Hello,

We are a start-up opening fighting rooms in amusement venues. We need a teleoperated fighting humanoid robot on a wheeled base. A visitor wears our own 2.4 GHz motion controller, and the robot copies his arms and trunk while it drives. The first pairs should face visitors this season; after that we need 50 robots a year.

It should stand no taller than 700 mm with its arms down, on a base within 550 mm wide and 600 mm long. One attendant lifts it over the ring wall, so we ask for 7 kg. The fists should reach at least 250 mm from the shoulder, and each hand carries up to 0.1 kg of glove or prop.

It must drive forwards and sideways at 0.9 m/s and turn on the spot. The arm joints and the turn of the waist should reach 250°/s, the forward bend 120°/s. The waist turns at least 70° each way and bends 25° forward, and both arms go up overhead to cheer.

It fights indoors, on dry mats whose joints step by up to 5 mm. Visitors will ram other robots and the ring posts at full speed, and nothing structural may bend. A slap on a stop button on the robot must cut every drive, and raised arms must not then crash down.

A charge should last one hour of bouts. Our venues have 25.2 V, 3 A lithium chargers with two-pin GX12 plugs, and the robot should charge without being opened. Staff must be able to change a broken cover with hand tools.

A small short-run metal and plastics workshop will build it. It can't have moulds or press dies made for this product, and two fitters do all the assembly.

Regards

# The design

**1. What a bout asks**

I expect about 8 kg, so I calculate with that.
- Ramming at full speed: 0.5 × 8 × 1.07² = 4.6 J.
- A peak push from an opponent's shoulder drive: 4 N m / 0.303 m = 13 N at the fist. A moving fist hits harder, so I take 100 N for armour.
- A push at shoulder height (470 mm) tips the robot at 8 × 9.81 × 155 / 470 = 26 N, with its mass over the waist axis. That is twice the opponent's push.

**2. Wheels that also go sideways**

Two driven wheels with castors can't slide sideways. Three omni wheels can, but within 550 mm of width their tipping edge lies only about 145 mm from the centre. Four mecanum wheels in that width could reach over 200 mm. I use a track of 334 mm and a wheelbase of 332 mm, which gives at least 155 mm on a smaller base, once the rear beam of section 3 is on its stop.

The 100 mm wheels turn at 261 rpm on 24 V: π × 0.1 × 261 / 60 = 1.37 m/s. Near the end of a charge, 19 V still gives 1.37 × 19 / 24 = 1.08 m/s. That takes motors geared 1:44; geared 1:56 they would push a quarter harder, but leave 0.85 m/s on 19 V, short of the 0.9 asked. The controller holds the robot to 1.07 m/s, so that ramming gets no harder on a full battery. Reaching that in half a second takes 8 × 1.07 / 0.5 = 17 N. Four motors of 0.43 N m give 4 × 0.43 / 0.05 = 34 N.

**3. All four wheels on the mats**

Mecanum wheels steer badly if one lifts. The rear pair therefore hangs on a folded beam that rocks 2° each way on an 8 mm pin. Two 5 mm steps under opposite corners ask for 10 / 334 rad = 1.7°. The price is that a side push of 8 × 9.81 × 78 / 440 = 14 N at the shoulder first leans the robot onto the beam's stop. Until then it tips about the line from a front wheel to the pin, which passes 78 mm beside the waist axis and 30 mm above the floor.

**4. Noses built for ramming**

- A front wheel runs between two 3.04 mm cheeks on a 6 mm axle held at both ends. A motor in line with it would stick about 40 mm into the gap between the pods, where an opponent's toe enters. It sits behind the wheel instead and drives it 1:1 by belt.
- A 6.35 mm toe bar ties the cheeks and stands on a prong of the base frame, so a side blow goes into the 4.76 mm frame plate.
- The rear is less exposed, so its motors drive directly. The hub runs in two bearings and the motor shaft gives torque only. With 200 N on the wheel, ten times its share of the weight, the outer bearing carries 200 × 51.6 / 21.2 = 487 N, about half its static rating.
- A foam-faced tube at toe height guards the back.

**5. Legs that only stand**

The base does the travelling, so driven legs would add mass and no movement that the brief asks for. Each leg is two 4.76 mm plates bolted at the knee, with milled blocks at ankle and hip. Printed half-shells clamp onto the plates and hide the cables.

**6. A waist that turns and bends**

- **Turn.** A shoulder pushing with the arm straight out sideways asks 1.6 / 0.303 × 0.433 = 2.3 N m. A 1:20 actuator gives 1.6. Gears of 29 and 47 teeth raise that to 1.6 × 0.97 × 47 / 29 = 2.5 N m, still at 312°/s, and leave the spindle hollow for the trunk cable. With 28 and 48 teeth it would be 2.7 N m, but 19 V would leave only 540 × 28 / 48 × 19 / 24 = 249°/s, just short of the 250 asked.
- **Bend.** I estimate 3.4 N m for a full lunge with both payloads. A 1:50 actuator gives 4 N m, at 150°/s.
- **Spindle bearings.** Their centres are 9 mm apart, so the bend drive's 10 N m peak puts 10 / 0.009 = 1.1 kN on each. Their static rating is about 2.4 kN. A 100 N side blow on the head, 235 mm above them, would put 100 × 0.235 / 0.009 = 2.6 kN on each, which is just over it.

**7. Five axes in each arm**

Shoulder pitch and roll, arm twist, elbow and wrist roll copy a boxer's arm. Straight, it reaches 131 + 90 + 88 = 309 mm.

Held level, the three outer actuators and the payload ask 9.81 × (0.088 × (0.051 + 0.131 + 0.189) + 0.1 × 0.303) = 0.62 N m. Brackets, hand and guard bring my estimate to 1.15.

| Gear, same motor | Rated torque | Motor's top speed | Verdict at the shoulder |
|---|---|---|---|
| 1:12 | 1.0 N m | 900°/s | too weak |
| 1:20 | 1.6 N m | 540°/s | chosen, run at 312°/s |
| 1:50 | 4 N m | 216°/s | too slow |

The 1:12 unit suits twist, elbow and wrist. At the elbow, the wrist actuator and payload ask 9.81 × (0.088 × 0.058 + 0.1 × 0.172) = 0.22 N m before the hand and guard. Even with all 0.53 N m that these and the brackets add at the shoulder, it is 0.75 of the unit's 1.0.

Roll and elbow use forks over both actuator flanges. Pitch, twist and wrist have an added thin ball bearing, which takes the bending load.

**8. An arm that loses power**

Gears that turn backward soften blows, and I fit no holding brakes. At a stop, a relay lays the drives' supply on a 2.2 ohm resistor, so the motors of falling limbs work as brakes. Shoulder pitch, arm twist, wrist and both waist axes have stops 1° to 3° past both ends of their range. Shoulder roll has one only where the arm hangs, and the elbow only where it is straight. I estimate that a falling arm reaches its roll stop with 4.7 N m, where bending starts at about 7.6.

**9. Supply, stop and cables**

The chargers fix a six-cell pack. It holds 21.6 × 4.5 = 97 Wh; four fifths of that at an estimated average of 65 W lasts 1.2 hours. The stop button's two contacts open a relay and a transistor in series. Two posts under the lid carry the slap.

Four trunk wires climb the left leg and pass through the spindle. Each arm has one chain of three-wire leads, with tied loops at the joints.

**10. Made without moulds**

- Shells: printed ABS, mostly with 1.6 mm walls, painted. The shoulder armour and palms are printed solid.
- Brackets: 5052 sheet of 1.9 or 3.04 mm, laser-cut and folded with inside radii of 2 or 4 mm.
- Frame, leg and armour plates: 6061, laser-cut flat.
- Bearing seats and leg blocks: 6061, milled or turned; only the front wheels' bearings sit in the folded cheeks. The spindle is 7075.
- Waist gears: C45 steel, hobbed and blackened.
- Bought: actuators, gear motors, wheels, bearings, belts, battery and switches.

**11. Order of assembly**

1. Build both outriggers on the bench with wheel, motor, belt and toe bar; slide them back onto the frame.
2. Build the rear axle and pin it to its block. Add bumper, battery and power board.
3. Press the spindle into the pelvis, with a tube under the lower inner ring. Fit gears and yaw actuator. Bolt the legs to the frame and set the pelvis between them.
4. Add yoke, bend actuator, fork and abdomen.
5. Bolt on the torso plates and deck, lay the looms up the legs, then build each arm outward.
6. Plug in the arms' leads and close the covers.

For service, every cover comes off with screws. The screws of the pods, the box and its side covers enter from under the frame, so the robot is tipped for those. The abdomen can be changed only with the torso off.

**12. Check against the brief**

- Height: met, 607 mm of 700.
- Base: met, 464 × 531 mm over pods and bumper foam, of 550 × 600.
- Mass 7 kg: missed. I estimate about 8 kg; the metal behind the pods and in the joints is the price of ramming. My question to the buyer: may it weigh 8 kg? If not, 1 kg has to come out of plates and covers, and what that costs in ramming strength must be worked out.
- Reach: met, 309 mm against 250. Payload of 0.1 kg: met by calculation, 1.15 of 1.6 N m at the shoulder.
- Driving speed: met forwards by calculation, even near the end of a charge, when 19 V gives 1.08 m/s. Drag on the mats may take a sixth of that, which is to be measured on a low battery. Sideways the rollers slip a little, so that is to be tested.
- Turning on the spot: met, with the left and right wheels driven against each other.
- Joint speeds: met for the arms, 312°/s against 250, and the bend, 150°/s against 120. The waist turn needs nearly all of its motor's speed for 312°/s. If that speed holds for 24 V, 19 V leaves 540 × 29 / 47 × 19 / 24 = 264°/s, only 6% over the 250 asked. The trunk's load may eat up that small margin, so the turn isn't shown yet and is to be tested on a low battery. If it falls short, gears of 30 and 46 teeth would leave 279°/s and 2.4 N m.
- Travel: met for the bend, 30° against 25°, and the arms, up to 165°. The waist turns ±80° against 70°, but with hanging arms it is clear of the lid only up to 40°.
- Mat steps of 5 mm: all four wheels stay down, 1.7° of 2°. Climbing a step sideways, on rollers of 10 mm radius, is to be tested.
- Ramming: to be tested. A full-speed side hit of the toe on a rigid post is about at the limit, so toe bar, prong and screws are to be recalculated first, and strengthened where they fall short. A post narrower than the 204 mm between the pods meets the chest or a thigh instead: either the base gets a bar across that gap, or trunk, spindle and legs must be calculated for the hit.
- Stop button: met, two separate contacts. Soft landing of the arms: to be tested, above all from overhead, where roll and elbow can run past the ends that have no stop. Both ends need one, which isn't in the model yet.
- One hour of bouts: met on the 65 W estimate, to be tested.
- Charger: met, GX12 socket in the back wall. A diode behind it leaves the pack slightly short of full.
- Controller: pairing to be tested.
- Covers changed with hand tools: met.
- 50 a year without moulds or dies: met. First pairs this season: no mould holds them up, but delivery of the bought drives is to be checked. Assembly by two fitters: to be tested.

Trade-offs I accept: a dead arm sinks instead of holding its place. Only the bearings' shields keep dust out.

Two more points stay open. A hard side blow on the head can overload the spindle's bearings, which is to be tested once they stand further apart: spacers of 6 mm instead of 2, with housing and spindle to match, would bring 2.6 kN down to 1.8. With the waist turned 40° or more, hanging fingertips can brush the lid, so its wings must come down or the controller must lift the arms there.

The model that follows is the robot of 8 kg; the lighter plates and covers aren't in it. The buyer's answer on the 8 kg and the open points above hold up its release.

design.py (build123d, millimetres) builds the pieces and their assembly, and ends with product, the parts list, where each made piece names the folder of its shop programs. Its other words: bodies: what moves as one, the first standing still; joins: how the copies of a body hold; joints: a tree, each at 0 in the pose drawn; flexible: thin and springy; stops: copies that meet at the end of a range; couples: gears, screws, belts and cables; rolls: how it runs on the floor; order: each copy with the way it comes from, and how far; show: about six seconds of the product at work; along: threaded on before the wire is fixed; yearly: how many are made in a year; spec: the ratings, loads, sizes and flows of such a product; drives: what moves each axis; tools: tool points with their payload; harnesses: wires and cables with their ends, holds and runs, cut to length; tolerances: datums, sizes and fits that matter, by piece. Part 1 of 4:

FILE: design.py
"""Teleoperated fighting humanoid on a mecanum base: four wheel drives, two waist axes and five axes in each arm.
The robot faces -y; its left side is +x. The origin is on the floor under the waist axis."""
import functools
import math
from collections import defaultdict
from contextlib import contextmanager

from build123d import *


# ---------------------------------------------------------------- stock and fasteners
THIN, THICK, PLATE = 1.9, 3.04, 4.76  # aluminium sheet gauges
THIN_R, THICK_R = 2, 4  # inside bend radii
WALL, COVER_WALL = 1.6, 1.2  # printed shells, and covers that only hide cables
LEAD_IN = 0.4  # chamfer on seats and shaft ends
DRILL_POINT = 0.18  # length of a 140 degree point, in diameters
SEAM, SCORE, SCORE_HALF = 0.3, 0.4, 0.7  # gap between two shells; depth and half width of a panel line
PCB, BOARD_R, BOARD_HOLE = 1.6, 2, 3.2
CLEAR = {2.5: 2.9, 3: 3.4, 4: 4.5}  # clearance holes, ISO 273 medium
CHEEK_PLAY = 0.2  # each side between a folded bracket and the unit that it slides over
OVERRUN = 3  # a hard stop lies so far past the controller's limit
PITCH = {2.5: 0.45, 3: 0.5, 4: 0.7, 5: 0.8}  # ISO metric coarse
PILOT, BOSS, HEAD_ROOM = 2.3, 9.5, 6.4  # pilot hole, boss and head recess of a shell screw
SEAT_PRESS, SHAFT_PRESS = 0.01, 0.005  # interference of a bearing in its seat (N7) and on its shaft (k5)
SHAFT_SLIP = 0.01  # play of a shaft that slides into its bearing (g6)
FIRM_PRESS = 0.02  # a bore that holds against blows is so much under size (P7)
INSERT_HOLE, INSERT_L = 4, 5.7  # brass heat-set insert M3
CLINCH_HOLE = 4.2  # self-clinching nut M3
TIE_SLOT, TIE_BRIDGE = 5, 6  # two holes with a bridge between them take a cable tie

# ---------------------------------------------------------------- wheels and their drives
TRACK, FRONT_Y, REAR_Y = 334, -177, 155
WHEEL_R, WHEEL_W, WHEEL_DISC_R = 50, 45, 43
ROLLERS, ROLLER_R, ROLLER_L = 9, 10, 43
HUB_L, HUB_D, HUB_FLANGE, HUB_FLANGE_T, HUB_PCD = 12, 17, 29, 3, 23
HUB_BORE, HUB_SPIGOT, HUB_NOSE, HUB_SET = 6.02, 10, 8, 7.5
WHEEL_FLOAT, SPACER_COLLAR = 0.1, (14, 2)  # end play of a wheel toward each of its bearings; the axle spacer's face on the wheel
SPACER_PRESS = 0.1  # the spacer's pilot is so much larger than a hub's, and 0.05 tight in the plastic wheel
SHAFT, SHAFT_FLAT = 6, 2.5  # D shaft of the 37 mm gear motor; the flat's distance from the axis
MOTOR_D, MOTOR_OFF, MOTOR_PCD, MOTOR_BOSS = 37, 7, 31, 12  # 37 mm spur gear motor
MOTOR_GEARS, MOTOR_CAN, MOTOR_BACK, MOTOR_SHAFT_L = 22, 52.8, 65.8, 21
MOTOR_PLUG = (0, -21, -59.6)  # mouth of its six-way socket
BELT_C, BELT_W, BELT_PITCH, PULLEY_TEETH, PULLEY_L, PULLEY_RIM = 79.5, 6, 3, 20, 16, 23  # 3GT belt, 219 long
PULLEY_X, BELT_TAKE_UP = 219, 3  # outer end of both pulleys; travel of the motor in its slots
CHEEK_IN, CHEEK_OUT = 130, 197  # inner faces of an outrigger's cheeks
OUTRIGGER_Y, CHEEK_TOP, EAR_R = (55, 103), 72, 13  # from the axle: front and end of the web
OUTRIGGER_HOLES = [(x, y) for x in (-20, 20) for y in (66, 94)]
TOE_Y, TOE_T, TOE_EAR, TOE_PLAY = -63, 6.35, (9.3, 15.5), 0.2  # bar across the cheeks' tips, from the axle: front face, gauge, height of its ears, their play in the pod
TOE_SIDE_Z, TOE_FOOT_X, TOE_THREADS = (-3, 4), (-30.5, -24.5), (8, 6.5)  # its screws through each cheek and through the frame's prong; their threads' depths
AXLE_BEARING = (6, 15, 5, 17, 1.2)  # F696: bore, outside, width, flange, its thickness
AXLE_END, AXLE_GROOVE = 3, (5, 0.8)  # DIN 6799 5
REAR_BEARING, REAR_MOTOR_X = (12, 21, 5, 23, 1.1), 103  # F6801; face of a rear motor
CARRIER_L, CARRIER_D, CARRIER_T, CARRIER_TOP, CARRIER_SLOT = 35, 26, 14, 27, (24, 11)  # the slot for the hub's clip: width and depth
CARRIER_SCREW_Z, CARRIER_THREAD, CARRIER_GRIP = (-1, 21), 7, 6.7  # its screws through the beam: height over the axle, thread depth; metal under the motor screws' heads
REAR_COLLAR, REAR_GROOVE, REAR_TAIL, REAR_CLIP = 14.5, (9, 1.15), 2, (18.5, 1.1)  # DIN 6799 9
REAR_MOUTH, REAR_SOCKET_L, REAR_RELIEF = (6.5, 3), 12, 8  # the rear hub's bore: lead-in, D socket for the motor's shaft, and beyond it

# ---------------------------------------------------------------- frame and rocking beam
FRAME_Z = 30
DECK_LEVEL = FRAME_Z + PLATE
# A prong runs under each front pod to its toe, a guard stands round each rear pod, and two horns carry the bumper
FRAME_HALF = [(72, 68), (100, 44), (102, -88), (109, -180), (128, -230), (128, -242), (143, -242), (143, -232), (125.5, -178), (125.5, -70), (135, -70), (135, -119), (192, -119),
              (192, -70), (217, -70), (217, -86), (231, -86), (231, -62), (180, -54), (180, 18), (218, 90), (232, 111), (232, 196), (211, 218), (97, 218), (97, 236), (102, 267),
              (84, 267), (72, 251)]
FRAME_WINDOWS = [[(14, 126), (85, 126), (85, 133), (68, 139), (68, 171), (85, 177), (85, 185), (14, 185)], [(-37, 82), (37, 82), (37, 116), (-37, 116)],
                 [(27, 198), (84, 198), (84, 228), (64, 228), (64, 242), (27, 242)], [(-17, 198), (17, 198), (17, 242), (-17, 242)], [(49, 93), (84, 93), (84, 117), (49, 117)],
                 [(116, 54), (176, 40), (186, 62), (179, 76), (184, 92), (110, 92)], [(151, -110), (176, -110), (176, -74), (151, -74)],
                 [(140, -56), (167, -56), (167, -29), (136, -29)], [(134, -11), (166, -11), (166, 21), (154, 33), (130, 33)],
                 [(97, 102), (210, 102), (223, 116), (223, 192), (207, 208), (97, 208), (97, 178), (117, 178), (117, 166), (80, 166), (80, 144), (117, 144), (117, 132), (97, 132)]]
FRAME_TIES = [(163, -20), (126, 44)]
BEAM_HALF_W, BEAM_LOW, BEAM_TOP, BEAM_ROCK, PIVOT_Z = 21, 44, 80, 2, 57
BEAM_WINDOW = (38, 36, 20)  # cable window: middle, length, width
PIVOT_PIN, PIVOT_BUSH, PIVOT_W, PIVOT_HOLES = 8, 10, 16, [(0, -14), (0, 14)]
PIVOT_L = 2 * BEAM_HALF_W - 2.6  # two bush flanges and 0.6 of play
BUSH_PRESS = 0.06  # the bush is sold oversize for an H7 bore; the beam traps its flange
PIN_HEAD, PIN_GROOVE, PIN_TAIL = (12, 2), (6, 0.8), 3
PAD_X, PAD_Y, PAD_D, PAD_H = 110, 17, 10, 3  # rubber stops under the feet of each wheel carrier
BUMPER, BUMPER_WALL, BUMPER_L, BUMPER_Y, BUMPER_Z = 15, 1, 200, 260, 58  # square tube at the height of an opponent's toe bar
BUMPER_POST, BUMPER_SOCKET, BUMPER_POST_X, BUMPER_THREAD, BUMPER_FOAM = 12, 12.2, 91, 9, 8

# ---------------------------------------------------------------- base covers
# front pod, from its axle: y, half width and height of the top, half width and height of the cheek's crease
POD_ROWS = [(-78, 47, 80, 50, 76), (-43, 46, 114, 65, 60), (-4, 44, 142, 65, 87), (17, 44, 140, 65, 101), (40, 44, 129, 65, 116), (106, 44, 106, 62, 99)]
POD_HEM = [(-79, 79), (-44, 59), (33, 56), (45, 51), (107, 42)]  # lower edge of the cheeks
POD_TOE = (50, -42, 47)  # half width, rear end, lower edge
TOE_BEVEL, TOE_RIBS = 4, (-44, -22, 0, 22, 44)
POD_PANEL, POD_PANEL_W = [(-33, 122), (-23, 123), (-13, 133), (-3, 135), (14, 135), (34, 133)], 37  # stepped panel, sunk between two rails
POD_SEAMS = [((50, 55), (104, 68)), ((0, 60), (35, 110))]  # on each cheek
POD_BOSSES = [(-57, 97), (57, 97)]
FENDER = [(-64, 45), (-64, 61), (-38, 104), (6, 118), (44, 100), (60, 61), (60, 45)]  # rear pod, from its axle
FENDER_ROWS = [(-39, 0.88), (-28, 1), (42, 1), (62, 0.66)]  # x from the wheel's middle, size
FENDER_FEET = [(-31, -56), (-31, 52), (36, -58), (36, 54)]
SILL_ROWS = [(20, 104, 178, 49), (85, 98, 214, 62), (89, 98, 214, 62)]  # y, inner x, outer x, top
SILL_BOSSES = [(166, 32), (188, 78)]
BOX_ROWS = [(DECK_LEVEL, 96, 70, 250), (132, 92, 79, 250)]  # z, half width, front, back
BOX_NECK, BOX_TOP = 3, 142  # dark band under the lid
BOX_POSTS = [(-63, 87), (63, 87), (-83, 241), (83, 241)]  # each insert has 3 of wall to the band's face
LID_ROWS = [(BOX_TOP, 95, 76, 254), (157, 95, 83, 254)]
LID_WING, LID_WING_X = [(74, 142), (76, 160), (84, 166), (250, 162), (260, 154), (260, 78), (246, 69), (160, 126)], 99
LID_WEBS, BOX_AIRWAY = (90, 142, 194, 246), [(192, 122), (192, 110), (234, 84), (234, 122)]  # air enters the box behind each wing
STOP_AT, ROCKER_AT, CHARGE_AT = (0, 228), (-46, 116), (50, 116)  # stop button on the lid; main switch and charging socket in the back wall
ROCKER_CUT, CHARGE_D = (30.4, 22.2), 12  # 16 A rocker switch; GX12 socket
STOP_PAD, LID_PROP = 5, 50  # the lid's thickness round the stop button, and two posts under it
BATTERY, BATTERY_Y, TRAY_FLOOR, STRAP_W = (130, 24, 74), 107, 6, 20
VOLTS = 21.6  # six lithium cells
TRAY_HOLES = [(-43, BATTERY_Y), (43, BATTERY_Y)]
POWER_BOARD, POWER_Y, POWER_POST = (150, 68), 204, 60
PROP_HOLES = [(-22, 29), (22, 29)]
POWER_HOLES = [(x, y) for x in (-70, -22, 22, 70) for y in (-12, 29)]
SWITCH_PEG, SWITCH_PEGS = 3, (6.17, -6)  # the two locating pegs of the Mega-Fit socket J2, from its pin 1
POWER_SOCKETS = {"J1": (-19, -27), "J2": (11, -21), "J3": (28, 10), "J4": (38, 2), "J5": (66, 18), "J6": (-66, 14),
                 "J7": (-64, -28), "J8": (-40, -28), "J9": (28, -28), "J10": (52, -28)}  # pin 1 of each

# ---------------------------------------------------------------- legs, bolted rigid; y and z in the leg's plane, from the frame's top
LEG_SPLAY, LEG_LEAN, LEG_FOOT = 18, 16, 122
ANKLE_Y, HIP_Y, KNEE, KNEE_R, KNEE_PCD = -60, -32, (-70, 184), 16, 18
BLOCK_T, BLOCK_L, BLOCK_H, BLOCK_CROSS, BLOCK_PITCH, BLOCK_SHIFT, BLOCK_THREAD = 14, 24, 26, 20, 16, -1.5, 10.5
SHIN_FOOT = 40  # the edge that stands on the frame
SHIN_PLATE = [(-44, 50), (-26, 84), (-26, 112), (-54, 166), (-54, 184), (-86, 184), (-80, 160), (-80, 60)]
THIGH_PLATE = [(-86, 184), (-54, 184), (-56, 212), (-32, 244), (-18, 272), (-18, 299), (-47, 299), (-72, 270), (-92, 228)]
SHIN_BOSSES, THIGH_BOSSES = [(-68, 74), (-66, 142)], [(-79, 226), (-62, 268)]
SHIN_WINDOWS = [[(-70, 36), (-52, 36), (-52, 54), (-36, 85), (-36, 97), (-58, 97), (-58, 66), (-70, 62)], [(-71, 106), (-56, 106), (-48, 116), (-39, 116), (-49, 136), (-71, 130)]]
THIGH_WINDOWS = [[(-77, 204), (-64, 204), (-64, 215), (-50, 234), (-66, 234), (-69, 218), (-79, 214)], [(-52, 254), (-38, 254), (-30, 271), (-50, 271)]]
SHIN_TIE, THIGH_TIE = (-41, 106), (-50, 243)
# z, half width, front, back, bevel of the front edges
SHIN_ROWS = [(32, 18, -86, -50, 5), (62, 21, -100, -44, 8), (108, 26, -95, -14, 8), (140, 26, -89, 2, 6), (166, 25, -88, 0, 5), (206, 21, -84, -40, 5)]
THIGH_ROWS = [(196, 19, -112, -46, 7), (223, 23, -110, -40, 10), (250, 25, -100, -22, 12), (278, 24, -81, -11, 11), (306, 21, -55, -10, 7)]
HEEL, HEEL_W = [(-52, 32), (-52, 112), (-12, 112), (2, 46)], 17
ANKLE_ARCH = (-62, 36, 15)
KNEE_CAP_R, KNEE_CAP_W = 19.5, 20.5

# ---------------------------------------------------------------- pelvis and waist
PELVIS_Z, PELVIS_T, PELVIS_BOSS, PELVIS_BOSS_AT = 326, 7, 54, (0, 3)  # the boss stands toward the yaw stop
PELVIS_HALF = [(28, -28), (35, -35), (51, -35), (51, -8), (26, 10), (38, 25), (38, 51)]
PELVIS_POCKET, PELVIS_POCKETS = 9, [(22.5, 35.5), (14, 44)]
WAIST_BEARING, WAIST_LIP, WAIST_SPACER = (20, 32, 7), 1.5, 2  # two 6804
WAIST_LIP_D, RETAINER_PCD = 29, 41
SPACER_PLAY, SPACER_BAND = 0.1, 0.02  # each waist spacer's play in its seat or on the spindle; plus or minus on its width
SPACER_RIB, SPACER_RELIEF = WAIST_LIP_D - 0.6, 0.5  # the inner spacer's rib, and how far it stands back from each bearing
BEARING_TOP = PELVIS_Z + WAIST_LIP + 2 * WAIST_BEARING[2] + WAIST_SPACER
SPINDLE_END, SPINDLE_TOP, SPINDLE_BORE, SPINDLE_NECK, SPINDLE_FLANGE, SPINDLE_FLANGE_T = 311, 353, 14, 23, 57, 5
SPINDLE_HOLES, SPINDLE_FLAT = [(x, y) for x in (-9, 9) for y in (-11, 11)], 23.5  # a flat on the flange clears the abdomen
KEY, KEY_SEAT, KEYWAY = (3, 10), 1.8, 1.4  # DIN 6885 A 3 x 3 x 10; depths in shaft and hub
CLIP_GROOVE, CLIP_T = (19, 1.3), 1.2  # DIN 471 20 x 1.2
MODULE, TEETH, PINION_TEETH, GEAR_W, BACKLASH, GEAR_SINK, PINION_STUB = 1, 47, 29, 6, 0.08, 2, 6.5
GEAR_Z, GEAR_HUB, GEAR_HUB_L, GEAR_NOSE, GEAR_HOLE, GEAR_PCD = 316, 26, 2, (22.5, 0.5), 6, 33  # the spindle gear's nose bears on the lower inner ring
STOP_BUFFER = (6, 14, 7)  # polyurethane bush of the yaw and roll stops
YAW_RANGE, YAW_PIN, YAW_PIN_R, YAW_NOTCH_R, YAW_NOTCH_W = 80, (6, 24), 25, 25.3, 15.875  # a buffer on a hardened dowel stands in a notch of the spindle's flange
YAW_NOTCH, YAW_GAP = (90 - YAW_RANGE, 90 + YAW_RANGE), 2  # middles of the notch's round ends; degrees past the range at which they meet the buffer
SERVO_D, SERVO_T, SERVO_SPAN, HORN_D, HORN_PCD, SERVO_PCD, SERVO_SOCKET_Z = 46, 44, 55, 26, 18, 38, 11  # waist pitch actuator
SERVO_POST, SERVO_POSTS = 10, [(x, y) for x in (-24, 24) for y in (26, 45)]
PELVIS_SCREWS = {"front": (51, -18), "back": (38, 34)}  # the housing's side face, y
WAIST_Z, TORSO_Z, WAIST_RANGE = 408, 444, (-15, 30)
BUFFER, BUFFER_R, BUFFER_GAP = (5, 10, 5), 20, 1  # rubber bushes on the fork: sizes, radius from the axis, degrees past the range at which they land on the yoke
WAIST_FORK_W, WAIST_FORK_HOLES = 30, [(x, y) for x in (-16, 16) for y in (-8, 8)]
WAIST_CHEEK = [(-15, 24), (-24, 17), (-22, 4), (-10, -15), (10, -15), (26, 2), (26, 12), (15, 24)]
YOKE_W, YOKE_TOP, YOKE_TAB, ABDOMEN_LUG, ABDOMEN_HOLES = 46, -3, (24, 27, 38), 3.5, [(-18, 32), (18, 32)]
BELT_RINGS = [(322, [(28, -44), (58, -40), (65, -4), (45, 24), (44, 56), (34, 64)]),
              (338, [(28, -44), (58, -40), (65, -4), (45, 24), (44, 56), (34, 64)]),
              (350, [(26, -36), (52, -30), (58, -4), (42, 24), (41, 52), (32, 59)])]
CROTCH_RINGS = [(260, [(7, -34), (14, -28), (16, 0), (18, 6), (20, 50), (12, 58)]),
                (272, [(8, -39), (18, -31), (20, 0), (30, 6), (30, 55), (20, 64)]),
                (304, [(12, -47), (27, -36), (25, 0), (41, 6), (41, 55), (31, 64)]),
                (334, [(15, -48), (31, -38), (27, 0), (41, 6), (41, 55), (31, 64)])]
ABDOMEN_RINGS = [(352, [(32, -26), (38, -18), (38, 26), (27, 41)]), (378, [(32, -28), (40, -18), (40, 25), (27, 41)]),
                 (403, [(34, -31), (45, -19), (45, 22), (27, 41)]), (428, [(35, -33), (47, -21), (47, 20), (27, 41)])]

# ---------------------------------------------------------------- torso and head
SHOULDER_X, SHOULDER_Y, SHOULDER_Z = 130, -12, 470
TORSO_PLATE_Y, TORSO_TOP, TORSO_WING = (-35, 14), 500, 64
DECK_HOLES = [(x, y) for x in (-57, 57) for y in (-26, -6)]
DECK_HALF = [(46, -53), (64, -34), (64, 10)]
DECK_FRONT, DECK_BACK = (-58, 15, 458), (15, 38, 448)  # aprons: inner face, half width, lower edge
DECK_WINDOWS, APRON_WINDOW = [(-48, -30, -36, -2), (30, 48, -36, -2), (-22, 22, -48, -32)], [(24, 463), (24, 490)]
DECK_TIE, DECK_ARM = (72, 453), 10  # an arm at each side of the back apron holds the shoulder's lead
COLLAR_SCREW, NAPE_SCREW = (39, -46), (50, 4.5)
FLANK_SCREWS = [(-58, 430.5), (58, 430.5)]  # join chest and back shell
BOARD_POST = 10 - THIN  # clinch standoff M3 x 10
MAIN_BOARD, MAIN_Z, MAIN_HOLES = (76, 56), 480, [(-32, 6), (32, 6), (-32, -22), (32, -22)]
MAIN_TIES, MAIN_TIE_PITCH = [(-11, -23), (6, -23)], 7  # trunk and waist lead are tied to the board
MAIN_SOCKETS = {"J1": (-17, 3), "J2": (3.5, -1), "J3": (-31, -5.5), "J4": (31, -10.5), "J5": (-32, 24), "J6": (-23, -22), "J7": (20, -22)}  # pin 1 of each
HIT_D, HIT_T, HIT_SEATS = 20, 0.6, {"chest": (44, -61, 472), "back": (0, 57, 472)}  # piezo discs
LIGHT_BOARD, LIGHT_Z, LIGHT_HOLES, LIGHT_SOCKET = (26, 46), 460, [(0, 18), (0, 4)], (7, 15)
CHEST_RINGS = [(424, [(18, -82), (50, -47), (80, -22), (80, 20), (54, 54)]),
               (451, [(21, -87), (88, -42), (90, -24), (90, 28), (60, 60)]),
               (492, [(21, -87), (85, -46), (88, -24), (88, 28), (60, 60)]),
               (513, [(24, -58), (68, -39), (72, -24), (72, 20), (52, 46)])]
BIB_RINGS = [(402, [(12, -56), (21, -50), (21, -46)]), (425, [(17, -81), (47, -54), (47, -46)])]
BIB_POCKET = [(405, [(11, -56), (17, -51), (17, -49)]), (427, [(15, -79), (42, -54), (42, -49)])]
WAIST_OPENING = (50, -41, 47)  # half width, front, back
CORE_Z, CORE_HALF, CORE_SEAT, CORE_EAR = 460, [(8, -30), (16, -20), (16, 20), (8, 30)], -73, 26
NECK_Y, NECK_D, NECK_L, NECK_CROSS = -10, 16, 36, 28
NECK_FOOT, NECK_FOOT_T, NECK_PCD, NECK_BORE = 32, 4.5, 24, (11, 21)
# z, half width, front, back
HELMET_ROWS = [(517, 17, -39, 6), (534, 32, -46, 20), (552, 39, -49, 28), (571, 42, -52, 32), (589, 39, -48, 29), (601, 32, -40, 22), (607, 21, -30, 12)]
FACE_HALF, FACE_SEAT, FACE_SCREW_Z = [(0, 515), (7, 517), (22, 537), (27, 559), (24, 569), (0, 548)], -27, 542
EYE = [(7, 545), (19, 548), (22, 559), (7, 548)]
FIN, FIN_ROOT, FIN_SWEEP = [(-8, 526), (16, 534), (36, 562), (41, 582), (18, 587), (4, 582)], (30, -28), 42

# ---------------------------------------------------------------- arms
BARREL_D, BARREL_L = 42, 40  # the actuator's case
FLANGE_D, FLANGE_H, FLANGE_PCD, CASE_PCD, SPIGOT, SPIGOT_H = 20, 4, 14, 34, 6, 1.5
SOCKET_Z, SOCKET = 8, (7.4, 6.5)  # its two Nano-Fit bus sockets, each side of the middle; their width and depth
HOUSING_L, HOUSING_MOUTH, HOUSING_SINK, HOUSING_THREAD_Z = 9.6, 25, (5, 2.6), 3.2
ARM_BEARING = (20, 27, 4)  # 6704
JOINT_HUB_L, JOINT_HUB_COLLAR, BEARING_FLOAT = 8, 22, 0.5  # hub with its stop disc; the inner ring is free each way between collar and disc
ARM_PIN, ARM_PIN_PLAY = (3, 10), 0.3  # a dowel in the housing runs in the stop disc's slot
BARREL_JOINT = BARREL_L + FLANGE_H + JOINT_HUB_L  # from the actuator's back to the hub's face
FORK_SPAN = BARREL_L + 2 * FLANGE_H
SHOULDER_REACH, ELBOW_REACH, CRADLE_REACH = 31, 48, 38  # from the joint's axis to the bracket's back
UPPER_ARM, FOREARM = SHOULDER_REACH + BARREL_JOINT + ELBOW_REACH, CRADLE_REACH + BARREL_JOINT
TORSO_HALF = SHOULDER_X - CRADLE_REACH - BARREL_JOINT
GUARD_HOLE, ELBOW_STUD = (6, -28), (14.5, -28)  # in the elbow cradle's cheeks; the stud stops the straight arm
ARMOUR_HOLES = [(-5, -26.5), (15, -26.5)]  # in the shoulder cradle's cheeks; behind, the upper one takes a cable tie
ARMOUR_FOOT = (10, 30, 8)  # a bar that lifts the armour's plate over the shoulder fork
ARMOUR_PLATE = [(98.5, -10), (120, -10), (148, 16), (148, 25), (118, 37), (109, 37), (98.5, 21)]
ARMOUR_BOSSES = [(114, -4), (114, 31), (142, 20)]
ROLL_STOP_ACROSS, ROLL_EAR = 19, 9  # where the buffers meet the shoulder fork's back, from its middle; the ears that carry their rod
SHOULDER_TIE, ELBOW_TIE = (3.5, -21.5), (14, -31)  # holes for cable ties in the forks' cheeks
# shoulder armour, from the shoulder's axis: x, front, back, top
PAULDRON_ROWS = [(96, -30, 30, 52), (116, -39, 48, 63), (152, -41, 64, 71), (169, -37, 74, 83)]
PAULDRON_HEMS = [(95, 32), (114, 24), (163, 45), (162, 66), (170, 85)], [(95, 32), (150, 26), (170, 32), (170, 88)]  # front, back
PAULDRON_TILT, PAULDRON_WALL = 25, 2
GUARD_SECTION = [(34, -26), (38, -10), (39, 6), (37, 26), (30, 52)]
GUARD_OUTLINE = [(-10, 14), (26, 22), (44, 2), (48, -50), (44, -84), (39, -115), (26, -88), (-8, -86), (-19, -66), (-19, -6)]
GUARD_T, GUARD_LIP, GUARD_SEATS = 3, [(32.5, -6), (18, -16), (18, -86), (31, -110), (32.5, -110)], (12, 10)  # seats: plastic under its two screws' heads
GUARD_SADDLE = (0, -CRADLE_REACH - BARREL_L - HOUSING_THREAD_Z)  # its second screw, in the wrist's housing
# rigid hand, from the wrist: z, half width, palm, back, bevel
PALM_ROWS = [(0, 21, -21, 21, 8), (12, 26, -30, 22, 8), (46, 27, -30, 22, 7), (63, 27, -12, 21, 4)]
PALM_FLOOR, PALM_WALL = 5, 1.8
WRIST_SLEEVE, WRIST_PLATE = (3.2, 6), (34, 26)  # the wrist screws clamp a plate on four sleeves, which key the palm's floor
FINGER_W, FINGER_PITCH, FINGER_R = 11.6, 13.4, 6
FINGER_JOINTS = [(13, 71), (-8, 82), (-22, 80), (-32, 73)]
FINGER_ROOT, FINGER_WEB = [(4, 0), (20, 0), (20, 8), (4, 12)], [(-9, 0), (5, 0), (5, 12), (-9, 18)]  # from the palm's end; they lead a punch from the knuckle into the palm
FINGER_SCREWS, THUMB_SCREWS = [(-11, 56), (11, 56)], [(-8, 36), (8, 36)]
POSE = {1: dict(pitch=73, roll=46, twist=-2, elbow=54, wrist=14), -1: dict(pitch=68, roll=56, twist=0, elbow=49, wrist=0)}
ARM_RANGE = dict(pitch=(-30, 165), roll=(10, 100), twist=(-47, 47), elbow=(0, 127), wrist=(-90, 90))
SIDES = {1: "left", -1: "right"}

ADD, CUT, KEEP = Mode.ADD, Mode.SUBTRACT, Mode.INTERSECT
FAR = 700


# ================================================================ features
def sin(angle):
    return math.sin(math.radians(angle))


def cos(angle):
    return math.cos(math.radians(angle))


def circle_of(pcd, count=4, start=45, centre=(0, 0)):
    return [(centre[0] + pcd / 2 * cos(start + 360 * k / count), centre[1] + pcd / 2 * sin(start + 360 * k / count)) for k in range(count)]


def both_sides(half):
    """The points and their mirror images, in order round the outline."""
    return [*half, *[(-x, y) for x, y in reversed(half) if x]]


def across(axis, level):
    """The sketch plane square to an axis: (y, z) on x, (x, z) on y, (x, y) on z."""
    return {"x": Plane.YZ.offset(level), "y": Plane.XZ.offset(-level), "z": Plane.XY.offset(level)}[axis]


def pull(sketch, axis, length, mode):
    return extrude(sketch, amount=length, dir=[float(axis == name) for name in "xyz"], mode=mode)


def slab(axis, outline, start, end, mode=ADD, radius=0, grow=0):
    """An outline, with rounded corners or grown all round, extruded along an axis."""
    with BuildSketch(across(axis, start)) as sketch:
        Polygon(*anticlockwise(outline), align=None)
        if grow:
            offset(amount=grow, kind=Kind.INTERSECTION)
        if radius:
            fillet(sketch.vertices(), radius)
    pull(sketch.sketch, axis, end - start, mode)


def rods(axis, centres, d, start, end, mode=ADD):
    with BuildSketch(across(axis, start)) as sketch:
        with Locations(*centres):
            Circle(d / 2)
    pull(sketch.sketch, axis, end - start, mode)


def holes(axis, centres, d, start=-FAR, end=FAR):
    rods(axis, centres, d, start, end, CUT)


def tapped(axis, centres, d, face, depth):
    """Blind threads; depth has the sign of the way in. The core hole runs three pitches further."""
    holes(axis, centres, d, face, face + depth)
    holes(axis, centres, d - PITCH[d], face, face + depth + math.copysign(3 * PITCH[d], depth))


def block(x0, x1, y0, y1, z0, z1, mode=ADD, radius=0):
    slab("z", [(x0, y0), (x1, y0), (x1, y1), (x0, y1)], z0, z1, mode, radius)


def turned(profile, mode=ADD):
    """A profile of (diameter, z), revolved about z."""
    with BuildSketch(Plane.XZ) as sketch:
        Polygon(*anticlockwise([(d / 2, z) for d, z in profile]), align=None)
    revolve(sketch.sketch, Axis.Z, mode=mode)


def folded(axis, path, t, radius, start, end):
    """Sheet of thickness t, bent square at each corner of the path; the metal lies to the path's right."""
    ways = [(Vector(b) - Vector(a)).normalized() for a, b in zip(path, path[1:])]
    rights = [Vector(way.Y, -way.X) * t for way in ways]
    shifts = [rights[0], *[a + b for a, b in zip(rights, rights[1:])], rights[-1]]
    other = [(p[0] + s.X, p[1] + s.Y) for p, s in zip(path, shifts)]
    with BuildSketch(across(axis, start)) as sketch:
        Polygon(*anticlockwise([*path, *reversed(other)]), align=None)
        for k in range(1, len(path) - 1):
            inner, outer = (path[k], other[k]) if ways[k - 1].cross(ways[k]).Z > 0 else (other[k], path[k])
            fillet(sketch.vertices().sort_by_distance((*inner, 0))[0], radius)
            fillet(sketch.vertices().sort_by_distance((*outer, 0))[0], radius + t)
    pull(sketch.sketch, axis, end - start, ADD)


def channel(span, back, tip, t, radius, start, end):
    """A U along y: span between its cheeks, the outside of its back at z = back, the cheeks up to z = tip."""
    folded("y", [(-span / 2, tip), (-span / 2, back + t), (span / 2, back + t), (span / 2, tip)], t, radius, start, end)


def arc_slot(radius, width, first, last, start, end):
    """A slot about z whose round ends are centred at the angles first and last."""
    with BuildSketch(Plane.XY.offset(start)) as sketch:
        with BuildLine(mode=Mode.PRIVATE):
            arc = CenterArc((0, 0), radius, first, last - first)
        SlotArc(arc, width)
    pull(sketch.sketch, "z", end - start, CUT)


def strip(a, b, half):
    """The outline of a band from one point to another."""
    side = Vector(a[1] - b[1], b[0] - a[0]).normalized() * half
    return [(p[0] + k * side.X, p[1] + k * side.Y) for p, k in ((a, 1), (b, 1), (b, -1), (a, -1))]


def sink(floor, axis, outline, start, end):
    """Sinks a seam or a panel into a shell, down to a smaller body inside it."""
    with BuildSketch(across(axis, start), mode=Mode.PRIVATE) as sketch:
        Polygon(*anticlockwise(outline), align=None)
    add(pull(sketch.sketch, axis, end - start, Mode.PRIVATE) - floor, mode=CUT)


def tie_holes(centre):
    return [(centre[0] + side * (TIE_SLOT + TIE_BRIDGE) / 2, centre[1]) for side in SIDES]


def anticlockwise(points):
    points = list(points)
    area = sum(a[0] * b[1] - b[0] * a[1] for a, b in zip(points, points[1:] + points[:1]))
    return points if area > 0 else points[::-1]


def inset(rings, wall):
    """The sections of the room inside a lofted body: each side moves in by the wall, and further where the surface slopes."""
    rooms = []
    for k, (level, ring) in enumerate(rings):
        lines = []
        for i in range(len(ring)):
            a, b = Vector(ring[i - 1]), Vector(ring[i])
            normal = Vector(a.Y - b.Y, b.X - a.X).normalized()
            slope = max(abs((Vector(near[i - 1]) + Vector(near[i]) - a - b).dot(normal) / 2 / (at - level)) for at, near in rings[max(k - 1, 0):k + 2] if at != level)
            lines.append((normal, normal.dot(a) + wall * math.hypot(1, slope)))
        corners = []
        for corner, (m, c), (n, d) in zip(ring, lines, lines[1:] + lines[:1]):
            depth = max(c - m.dot(Vector(corner)), d - n.dot(Vector(corner)), key=abs)
            point = Vector(corner) + (m + n) * (depth / (1 + m.dot(n)))
            corners.append((point.X, point.Y))
        rooms.append((level, corners))
    return rooms


def hull(axis, rings, wall=0, shut=(False, False), smooth=False):
    """A body lofted through sections (level, outline), in facets or in curved panels. With a wall: the room inside, closed at the ends that are shut."""
    rings = [(level, anticlockwise(ring)) for level, ring in rings]
    sections = inset(rings, wall) if wall else rings
    body = Solid.make_loft([Wire.make_polygon([across(axis, level).from_local_coords(p) for p in ring]) for level, ring in sections], ruled=not smooth)
    for closed, level, way in zip(shut, (rings[0][0] + wall, rings[-1][0] - wall), (1, -1)):
        if closed:
            body = body.split(across(axis, level), Keep.TOP if (way > 0) != (axis == "y") else Keep.BOTTOM)
    return body


def mirrored(halves):
    return [(level, both_sides(half)) for level, half in halves]


def bevelled(rows):
    """Eight-sided sections from rows of (level, half width, front, back, bevel)."""
    return [(level, both_sides([(half - bevel, front), (half, front + bevel), (half, back - bevel), (half - bevel, back)])) for level, half, front, back, bevel in rows]


FLANGE_HOLES, CASE_HOLES, HUB_HOLES = circle_of(FLANGE_PCD), circle_of(CASE_PCD), circle_of(HUB_PCD, 3, 30)
MOTOR_THREADS = circle_of(MOTOR_PCD, 6, 30, (0, -MOTOR_OFF))
MOTOR_HOLES = [(x, y) for x, y in MOTOR_THREADS if abs(x) > 1]
CARRIER_HOLES = [(x, -y) for x, y in MOTOR_THREADS if y < -MOTOR_OFF]  # the three above a rear motor's shaft
RETAINER_HOLES, KNEE_HOLES = circle_of(RETAINER_PCD, 3, 30), circle_of(KNEE_PCD, 3, 90, KNEE)
NECK_HOLES = circle_of(NECK_PCD, centre=(0, NECK_Y))
YAW_AT, YAW_PIN_AT, ARM_PIN_AT = (0, MODULE * (TEETH + PINION_TEETH) / 2), (0, YAW_PIN_R), (CASE_PCD / 2, 0)
HORN_HOLES, SERVO_THREADS = circle_of(HORN_PCD), circle_of(SERVO_PCD, 6, -60)
SERVO_HOLES = SERVO_THREADS[:3]
CRADLE_IN, FORK_IN, YOKE_IN, WAIST_FORK_IN = [width / 2 + CHEEK_PLAY for width in (BARREL_L, FORK_SPAN, SERVO_T, SERVO_SPAN)]  # inner faces of the cheeks
BUFFER_RISE = math.degrees(math.asin((YOKE_TOP + BUFFER[1] / 2) / BUFFER_R)) + BUFFER_GAP
BUFFER_HOLES = [(-math.copysign(BUFFER_R, limit) * cos(abs(limit) + BUFFER_RISE), BUFFER_R * sin(abs(limit) + BUFFER_RISE)) for limit in WAIST_RANGE]
ROLL_STOP = ARM_RANGE["roll"][0] - BUFFER_GAP  # an arm without power hangs here, clear of the leg
ROLL_STOP_AT = tuple(Vector(THIN + STOP_BUFFER[1] / 2 - SHOULDER_REACH, -ROLL_STOP_ACROSS).rotate(Axis.Z, -ROLL_STOP))[:2]
ARMOUR_SCREWS, ARMOUR_SEAT = [(SHOULDER_X + z, y) for y, z in ARMOUR_HOLES], CRADLE_IN + THIN + ARMOUR_FOOT[2]
ARMOUR_FOOT_AT = tuple((a + b) / 2 for a, b in zip(*ARMOUR_SCREWS))
CENTRE = [(0, 0)]
MAIN_TIE_HOLES = [(x + side * MAIN_TIE_PITCH / 2, y) for x, y in MAIN_TIES for side in SIDES]
AXLE_SEAT, REAR_SEAT, WAIST_SEAT, ARM_SEAT = [sizes[1] - SEAT_PRESS for sizes in (AXLE_BEARING, REAR_BEARING, WAIST_BEARING, ARM_BEARING)]
AXLE_JOURNAL, REAR_JOURNAL, ARM_JOURNAL = [sizes[0] - SHAFT_SLIP for sizes in (AXLE_BEARING, REAR_BEARING, ARM_BEARING)]
WAIST_JOURNAL, GEAR_BORE = WAIST_BEARING[0] + SHAFT_PRESS, WAIST_BEARING[0] - FIRM_PRESS
WHEEL_IN = TRACK / 2 - WHEEL_W / 2
BEAM_HALF_L, CARRIER_HALF = REAR_MOTOR_X + CARRIER_T, BEAM_HALF_W - CHEEK_PLAY
CARRIER_FOOT = (DECK_LEVEL + PAD_H - PIVOT_Z) * cos(BEAM_ROCK) + (PAD_X + 0.42 * PAD_D) * sin(BEAM_ROCK) + PIVOT_Z - WHEEL_R  # meets the pads at the end of the beam's swing
BEAM_HOLES = both_sides([(REAR_MOTOR_X + CARRIER_T / 2, WHEEL_R + z - PIVOT_Z) for z in CARRIER_SCREW_Z])
BUMPER_HOLES, BUMPER_POST_L = both_sides([(BUMPER_POST_X, BUMPER_Y)]), BUMPER_Z + BUMPER / 2 - BUMPER_WALL - DECK_LEVEL
OUTRIGGER_X, OUTRIGGER_SPAN = (CHEEK_IN + CHEEK_OUT) / 2, CHEEK_OUT - CHEEK_IN
AXLE_X = CHEEK_IN - THICK - AXLE_BEARING[4]  # at the axle's clip
AXLE_L = PULLEY_X - AXLE_X
FLANGE_IN, FLANGE_OUT = CHEEK_IN + AXLE_BEARING[4], CHEEK_OUT - AXLE_BEARING[4]  # both front bearings have their flanges toward the wheel, whose thrust seats them
TOE_MIDDLE = TOE_Y + TOE_T / 2
TOE_HOLES = [(TOE_MIDDLE, z) for z in TOE_SIDE_Z]
AXLE_FLATS = [(WHEEL_IN - HUB_SET - AXLE_X - 4, WHEEL_IN - HUB_SET - AXLE_X + 4), (AXLE_L - 8, AXLE_L)]
BLOCK_HOLES = [(BLOCK_SHIFT, side * BLOCK_PITCH / 2) for side in SIDES]
ANKLE_X, HIP_X = -PLATE - BLOCK_T / 2, -BLOCK_T / 2  # the blocks' middles, across the leg's plane
ANKLE_Z = -ANKLE_X * sin(LEG_LEAN) / cos(LEG_LEAN)
HIP_Z = (PELVIS_Z - DECK_LEVEL - HIP_X * sin(LEG_LEAN)) / cos(LEG_LEAN)


def leg_frame(side):
    return Rot(Z=side * LEG_SPLAY) * Pos(side * LEG_FOOT, 0, DECK_LEVEL) * Rot(Y=-side * LEG_LEAN)


def ankle_frame(side):
    return leg_frame(side) * Pos(side * ANKLE_X, ANKLE_Y, ANKLE_Z) * Rot(Y=side * LEG_LEAN) * Rot(Z=90 - 90 * side)


def hip_frame(side):
    return leg_frame(side) * Pos(side * HIP_X, HIP_Y, HIP_Z) * Rot(Y=side * LEG_LEAN + 180) * Rot(Z=90 - 90 * side)


def spot(place, x=0, y=0, z=0):
    """Where a point of a placed piece lies in the product."""
    return tuple((place * Pos(x, y, z)).position)


def heading(place, x=0, y=0, z=0):
    """Where a direction of a placed piece points in the product."""
    return tuple((Vector(spot(place, x, y, z)) - place.position).normalized())


ANKLE_HOLES = [spot(ankle_frame(side), x, y)[:2] for side in SIDES for x, y in BLOCK_HOLES]
HIP_HOLES = [spot(hip_frame(side), x, y)[:2] for side in SIDES for x, y in BLOCK_HOLES]
FRAME_POD_HOLES = both_sides([(TRACK / 2 + x, axle + y) for axle, feet in ((FRONT_Y, POD_BOSSES), (REAR_Y, FENDER_FEET)) for x, y in feet])
PRONG_HOLES = both_sides([(OUTRIGGER_X + x, FRONT_Y + TOE_MIDDLE) for x in TOE_FOOT_X])
FRAME_M4 = both_sides([(OUTRIGGER_X + x, FRONT_Y + y) for x, y in OUTRIGGER_HOLES])
POWER_POSTS, LID_PROPS = [[(x, POWER_Y + y) for x, y in points] for points in (POWER_HOLES, PROP_HOLES)]
PROP_TOP = DECK_LEVEL + POWER_POST + PCB + LID_PROP


# ================================================================ printed shells
def make_front_pod():
    low = POD_HEM[-1][1] - 2
    rings = [(y, both_sides([(cheek, low), (cheek, crease), (half, top)])) for y, half, top, cheek, crease in POD_ROWS]
    toe_half, toe_end, toe_low = POD_TOE
    nose, tail = POD_ROWS[0][0], POD_ROWS[-1][0]
    panel = [*POD_PANEL, (POD_PANEL[-1][0], 160), (POD_PANEL[0][0], 160)]
    plan = both_sides([(toe_half - TOE_BEVEL, nose), (toe_half, nose + TOE_BEVEL), (toe_half, 0)])
    ear_low, ear_top = WHEEL_R + TOE_EAR[0] - TOE_PLAY, WHEEL_R + TOE_EAR[1] + TOE_PLAY
    with BuildPart() as room:
        add(hull("y", [(y, [(x, z - 10 * (z == low)) for x, z in ring]) for y, ring in rings], WALL, (True, True)))
        slab("x", panel, -POD_PANEL_W - WALL, POD_PANEL_W + WALL, CUT, grow=WALL)
    with BuildPart() as toe:
        slab("x", [(nose, toe_low), (toe_end, toe_low), (toe_end, 98), (nose + 8, 81), (nose, POD_HEM[0][1])], -toe_half, toe_half)
        slab("z", plan, 0, FAR, KEEP)
        slab("z", plan, 0, FAR, CUT, grow=-WALL)
        for side in SIDES:  # a socket for each ear of the toe bar
            block(side * (toe_half - 7.5), side * (toe_half - 1), TOE_Y - 4, TOE_Y + TOE_T, ear_low - 3, ear_top + 3)
            block(0, side * (toe_half - WALL), TOE_Y - TOE_PLAY, 0, ear_low, ear_top, CUT)
        for x in TOE_RIBS:  # ribs lead a blow on the toe into the bar
            block(x - 1.5, x + 1.5, nose + 1, TOE_Y - TOE_PLAY, ear_low - 5, ear_top + 3)
    with BuildPart() as pod:
        add(hull("y", rings))
        for ends in POD_SEAMS:
            sink(hull("y", rings, SCORE), "x", strip(*ends, SCORE_HALF), -FAR, FAR)
        slab("x", panel, -POD_PANEL_W, POD_PANEL_W, CUT)
        add(room.part, mode=CUT)
        slab("x", [*POD_HEM, (POD_HEM[-1][0], 0), (POD_HEM[0][0], 0)], -FAR, FAR, CUT)
        add(toe.part)
        for x, y in POD_BOSSES:  # feet, solid with the rear corners
            rods("z", [(x, y)], BOSS, DECK_LEVEL, 62)
            block(x, math.copysign(61.2, x), y - 3, tail - 0.5, 44, 62)
        holes("z", POD_BOSSES, PILOT, DECK_LEVEL, DECK_LEVEL + 11)
        slab("y", both_sides([(44, 20), (44, 78), (24, 92)]), tail - 5, tail + 1, CUT, 5)  # way for the motor and its lead
    return pod.part


@functools.cache
def make_left_rear_pod():
    low = FENDER[0][1]
    rings = [(x, [(y * size, low + (z - low) * size) for y, z in FENDER]) for x, size in FENDER_ROWS]
    inner = FENDER_ROWS[0][0]
    with BuildPart() as room:
        add(hull("x", [(x, [(y, z - 10 * (z == low)) for y, z in ring]) for x, ring in rings], WALL, (True, True)))
        for x, y in FENDER_FEET:  # feet, with webs into the front and rear walls
            block(x - 2, x + 2, y, math.copysign(FAR, y), 0, FAR, CUT)
    with BuildPart() as pod:
        add(hull("x", rings))
        add(room.part, mode=CUT)
        slab("x", both_sides([(38, 20), (38, 72), (26, 88)]), inner - 1, inner + 4, CUT, 5)  # the wheel carrier rocks in this opening
        rods("z", FENDER_FEET, BOSS, DECK_LEVEL, low + 8)
        holes("z", FENDER_FEET, PILOT, DECK_LEVEL, DECK_LEVEL + 11)
    return pod.part


def make_right_rear_pod():
    return mirror(make_left_rear_pod(), Plane.YZ)


@functools.cache
def make_left_sill():
    def rings(low):
        return [(y, [(x0, low), (x1, low), (x1, top - 8), (x1 - 8, top), (x0 + 4, top), (x0, top - 4)]) for y, x0, x1, top in SILL_ROWS]

    with BuildPart() as room:
        add(hull("y", rings(DECK_LEVEL - 10), COVER_WALL, (True, True)))
        holes("z", SILL_BOSSES, BOSS)
    with BuildPart() as sill:
        add(hull("y", rings(DECK_LEVEL)))
        add(room.part, mode=CUT)
        holes("z", SILL_BOSSES, PILOT, DECK_LEVEL, DECK_LEVEL + 11)
        block(108, 158, 19, 24, 0, 46, CUT)  # cables come in
        block(90, 104, 66, 86, 0, 51, CUT)  # and go on into the box
    return sill.part


def make_right_sill():
    return mirror(make_left_sill(), Plane.YZ)


def make_box():
    rings = bevelled([(*row, 5) for row in BOX_ROWS])
    shoulder, half, front, back = BOX_ROWS[-1]
    neck = bevelled([(z, half - BOX_NECK, front + BOX_NECK, back - BOX_NECK, 5) for z in (shoulder - 2 * WALL, BOX_TOP)])
    with BuildPart() as room:
        add(hull("z", rings, WALL, (False, True)))
        add(hull("z", neck, WALL))
        holes("z", BOX_POSTS, BOSS, 0, DECK_LEVEL + 15)
        holes("z", BOX_POSTS, BOSS, BOX_TOP - 16, FAR)
        for x, y in BOX_POSTS:  # webs from the posts to the walls
            block(x - 1, x + 1, y, y + (20 if y > REAR_Y else -20), 0, FAR, CUT)
    with BuildPart() as box:
        add(hull("z", rings))
        add(hull("z", neck))
        for y in (96, 110):  # ribs on the flanks
            slab("y", both_sides([(96.5, 54), (95, shoulder - 2)]), y, y + 5)
        add(room.part, mode=CUT)
        slab("x", [(REAR_Y + y, z) for y, z in both_sides([(BEAM_HALF_W + 5, 20), (BEAM_HALF_W + 5, BEAM_TOP + 9)])], -FAR, FAR, CUT, 5)  # the beam passes
        slab("x", BOX_AIRWAY, -FAR, FAR, CUT, 3)
        for side in SIDES:  # cable ways
            slab("x", [(75, 20), (89, 20), (89, 52), (75, 52)], side * 88, side * FAR, CUT, 3)
        holes("z", BOX_POSTS, PILOT, DECK_LEVEL, DECK_LEVEL + 11)
        holes("z", BOX_POSTS, INSERT_HOLE, BOX_TOP - 8, BOX_TOP)
        (x, z), (width, height) = ROCKER_AT, ROCKER_CUT
        block(x - width / 2, x + width / 2, back - 5, back + 1, z - height / 2, z + height / 2, CUT)
        holes("y", [CHARGE_AT], CHARGE_D + 0.3, back - 5, back + 1)
    return box.part

def make_lid():
    rings = bevelled([(*row, 3) for row in LID_ROWS])
    top, half, _, _ = LID_ROWS[-1]
    with BuildPart() as lid:
        add(hull("z", rings))
        add(hull("z", rings, WALL, (False, True)), mode=CUT)
        for side in SIDES:  # a rail along each edge, which runs down into a wing
            slab("x", [(84, top - 1), *LID_WING[2:4], (257.5, top - 1)], side * (half - WALL), side * LID_WING_X)
            slab("x", [(86, 150), (86, 164), (250, 160), (250, 150)], side * half, side * FAR, CUT)
            slab("x", LID_WING, side * (LID_WING_X - WALL), side * LID_WING_X)
            for y in LID_WEBS:  # webs tie the wing to the lid's side
                block(side * (half - 1), side * (LID_WING_X - 1), y - 1.5, y + 1.5, BOX_TOP, top + 4.5)
            slab("x", [(104, top - 1), (110, top + 3), (200, top + 3), (206, top - 1)], side * 56, side * 62)
        rods("z", BOX_POSTS, BOSS + 1, BOX_TOP, top - 1)
        holes("z", BOX_POSTS, HEAD_ROOM, BOX_TOP + 3, top + 1)
        holes("z", BOX_POSTS, CLEAR[3])
        block(-28, 28, STOP_AT[1] - 18, STOP_AT[1] + 18, top - STOP_PAD, top - 1, radius=8)  # a slap on the button goes through this pad into two posts
        rods("z", LID_PROPS, BOSS + 1, PROP_TOP, top - 1)
        holes("z", LID_PROPS, HEAD_ROOM, PROP_TOP + 3, top + 1)
        holes("z", LID_PROPS, CLEAR[3])
        holes("z", [STOP_AT], 19.2)  # 19 mm panel button
        for k in range(6):  # vents
            block(-40, 40, 120 + 12 * k, 124 + 12 * k, top - 5, top + 1, CUT, 1.5)
    return lid.part


def leg_half(outer, room, bosses, plate, side):
    """One half of a left leg's shell. Its bosses clamp the plate, which lies between the two x of plate; the screws enter from the inner side."""
    with BuildPart() as hollow:
        add(room)
        holes("x", bosses, BOSS + 0.5, plate[side > 0], side * FAR)
    with BuildPart() as half:
        add(outer)
        add(hollow.part, mode=CUT)
        block(side * SEAM / 2, side * FAR, -FAR, FAR, -FAR, FAR, KEEP)
        rods("x", bosses, BOSS + 0.5, plate[side > 0], side * 8)
        if side > 0:
            holes("x", bosses, PILOT, plate[1], plate[1] + 11)
        else:
            holes("x", bosses, CLEAR[3])
            holes("x", bosses, HEAD_ROOM, -FAR, plate[0] - 3)
    return half.part


@functools.cache
def shin_bodies():
    rings = bevelled(SHIN_ROWS)
    knee_room = [(-FAR, 163), (-52, 163), (-44, 176), (-44, FAR), (-FAR, FAR)]
    front_panel = [(-110, 122), (-90, 122), (-85, 140), (-85, 170), (-110, 170)]
    with BuildPart() as room:
        add(hull("z", rings, WALL))
        slab("x", HEEL, WALL - HEEL_W, HEEL_W - WALL, grow=-WALL)
        block(WALL - HEEL_W, HEEL_W - WALL, -56, -14, 20, 50)
        slab("x", front_panel, -15 - WALL, 15 + WALL, CUT, grow=WALL)
    with BuildPart() as shin:
        add(hull("z", rings))
        sink(hull("z", rings, SCORE), "x", [(-76, 130), (-50, 148), (-56, 160), (-78, 152)], -FAR, FAR)  # sunk panel on each flank, under the knee
        slab("x", HEEL, -HEEL_W, HEEL_W)
        slab("x", [(-101.5, 66), (-97, 112), (-90, 112), (-90, 66)], -11, 11)  # shin guard
        slab("x", [(-90, 66), (-84, 62), (-14, 156), (-24, 160)], -27, 27, radius=2)  # strake along each flank
        slab("x", front_panel, -15, 15, CUT)
        slab("x", knee_room, -FAR, FAR, CUT)
        slab("y", both_sides([(9, 72), (9, 78)]), -FAR, -90, CUT, 1)  # slot over the instep
        for z in (127, 134):  # louvres under the knee
            slab("y", both_sides([(11, z), (11, z + 2.5)]), -FAR, -82, CUT)
        holes("x", [ANKLE_ARCH[:2]], 2 * ANKLE_ARCH[2])
    return shin.part, room.part


@functools.cache
def thigh_bodies():
    rings = bevelled(THIGH_ROWS)
    top = (BELT_RINGS[0][0] - 1 - DECK_LEVEL) / cos(LEG_LEAN)
    rise = 40 * sin(LEG_LEAN) / cos(LEG_LEAN)
    with BuildPart() as room:
        add(hull("z", rings, WALL, (True, False), smooth=True))
        rods("x", [KNEE], 2 * (KNEE_CAP_R - WALL), WALL - KNEE_CAP_W, KNEE_CAP_W - WALL)
        block(-6, 6, -90, -40, 150, 200)  # the plates pass
        block(-14, 14, -62, -30, 150, 214)  # the cable passes
        slab("x", [(-46, 246), (-8, 246), (-8, 320), (-46, 320)], -FAR, -8, radius=4)  # and leaves toward the pelvis
    with BuildPart() as thigh:
        add(hull("z", rings, smooth=True))
        sink(hull("z", rings, SCORE, smooth=True), "x", [(-96, 210), (-84, 248), (-64, 277), (-50, 292), (-48, 272), (-74, 234)], -FAR, FAR)  # long panel on each flank
        rods("x", [KNEE], 2 * KNEE_CAP_R, -KNEE_CAP_W, KNEE_CAP_W)
        rods("x", [KNEE], 14, -KNEE_CAP_W - 2, KNEE_CAP_W + 2)
        slab("x", [(-106, 197), (-102, 178), (-86, 172), (-82, 197)], -12, 12)  # knee block
        for side in SIDES:  # oval boss on each flank, above the knee
            slab("x", [(-66, 212), (-56, 212), (-48, 236), (-58, 236)], 0, side * 25, radius=4)
        slab("y", [(-40, top + rise), (40, top - rise), (40, FAR), (-40, FAR)], -FAR, FAR, CUT)  # level under the belt
    return thigh.part, room.part


@functools.cache
def make_left_outer_shin():
    return leg_half(*shin_bodies(), SHIN_BOSSES, (-PLATE, 0), 1)


@functools.cache
def make_left_inner_shin():
    return leg_half(*shin_bodies(), SHIN_BOSSES, (-PLATE, 0), -1)


@functools.cache
def make_left_outer_thigh():
    return leg_half(*thigh_bodies(), THIGH_BOSSES, (0, PLATE), 1)


@functools.cache
def make_left_inner_thigh():
    return leg_half(*thigh_bodies(), THIGH_BOSSES, (0, PLATE), -1)


def make_right_outer_shin():
    return mirror(make_left_outer_shin(), Plane.YZ)


def make_right_inner_shin():
    return mirror(make_left_inner_shin(), Plane.YZ)


def make_right_outer_thigh():
    return mirror(make_left_outer_thigh(), Plane.YZ)


def make_right_inner_thigh():
    return mirror(make_left_inner_thigh(), Plane.YZ)


@functools.cache
def pelvis_shell():
    level, hem = PELVIS_Z + PELVIS_T / 2, BELT_RINGS[0][0]
    with BuildPart() as room:
        add(hull("z", mirrored(BELT_RINGS), WALL, (False, True)))
        add(hull("z", mirrored(CROTCH_RINGS), WALL, (True, True)))
        for side in SIDES:
            block(side * 39.5, side * FAR, 12, FAR, hem, hem + 2, CUT)  # a ledge hangs the servo's cover from the belt
            for x, y in PELVIS_SCREWS.values():
                holes("x", [(y, level)], BOSS + 0.5, side * x, side * FAR)
    with BuildPart() as shell:
        add(hull("z", mirrored(BELT_RINGS)))
        add(hull("z", mirrored(CROTCH_RINGS)))
        add(hull("z", [(z, both_sides([(half, front), (half + 2, front + 4)])) for z, half, front in ((273, 3, -41), (304, 5, -49), (330, 7, -50))]))  # keel down the front
        for side in SIDES:  # plates on the belt, over the hips
            slab("z", [(side * x, y) for x, y in [(34, -42), (35, -44.6), (54, -42), (55, -39)]], 324, 336)
        add(room.part, mode=CUT)
        holes("z", CENTRE, SPINDLE_FLANGE + 3, BEARING_TOP, FAR)
        holes("z", [YAW_PIN_AT], STOP_BUFFER[1] + 3, BEARING_TOP, FAR)
        for side in SIDES:
            slab("x", [(-27, 272), (9, 272), (9, PELVIS_Z), (-27, PELVIS_Z)], side * 15, side * 42, CUT, 1)  # the thigh enters
            for x, y in PELVIS_SCREWS.values():
                holes("x", [(y, level)], CLEAR[3], side * x, side * FAR)
                holes("x", [(y, level)], HEAD_ROOM, side * (x + 3), side * FAR)
    return shell.part


def make_pelvis_front():
    with BuildPart() as cover:
        add(pelvis_shell())
        block(-FAR, FAR, -FAR, -SEAM / 2, 0, FAR, KEEP)
    return cover.part


def make_pelvis_back():
    with BuildPart() as cover:
        add(pelvis_shell())
        block(-FAR, FAR, SEAM / 2, FAR, 0, FAR, KEEP)
    return cover.part


def make_abdomen():
    rings, seat = mirrored(ABDOMEN_RINGS), SPINDLE_TOP + THICK
    with BuildPart() as room:
        add(hull("z", rings, WALL, smooth=True))
        for x, y in ABDOMEN_HOLES:  # lugs on the yoke's tab
            block(x - math.copysign(5, x), math.copysign(FAR, x), y - 5, FAR, seat, seat + ABDOMEN_LUG, CUT)
    with BuildPart() as abdomen:
        add(hull("z", rings, smooth=True))
        sink(hull("z", rings, SCORE, smooth=True), "x", [(-14, 357), (16, 357), (14, 420), (-14, 420)], -FAR, FAR)  # panel on each side
        add(room.part, mode=CUT)
        holes("z", ABDOMEN_HOLES, CLEAR[3], seat, seat + ABDOMEN_LUG)
        top = ABDOMEN_RINGS[-1][0]
        slab("x", [(-40, top - 8), (-18, top + 1), (-40, top + 1)], -FAR, FAR, CUT)  # the bowing fork passes over the rim
    return abdomen.part
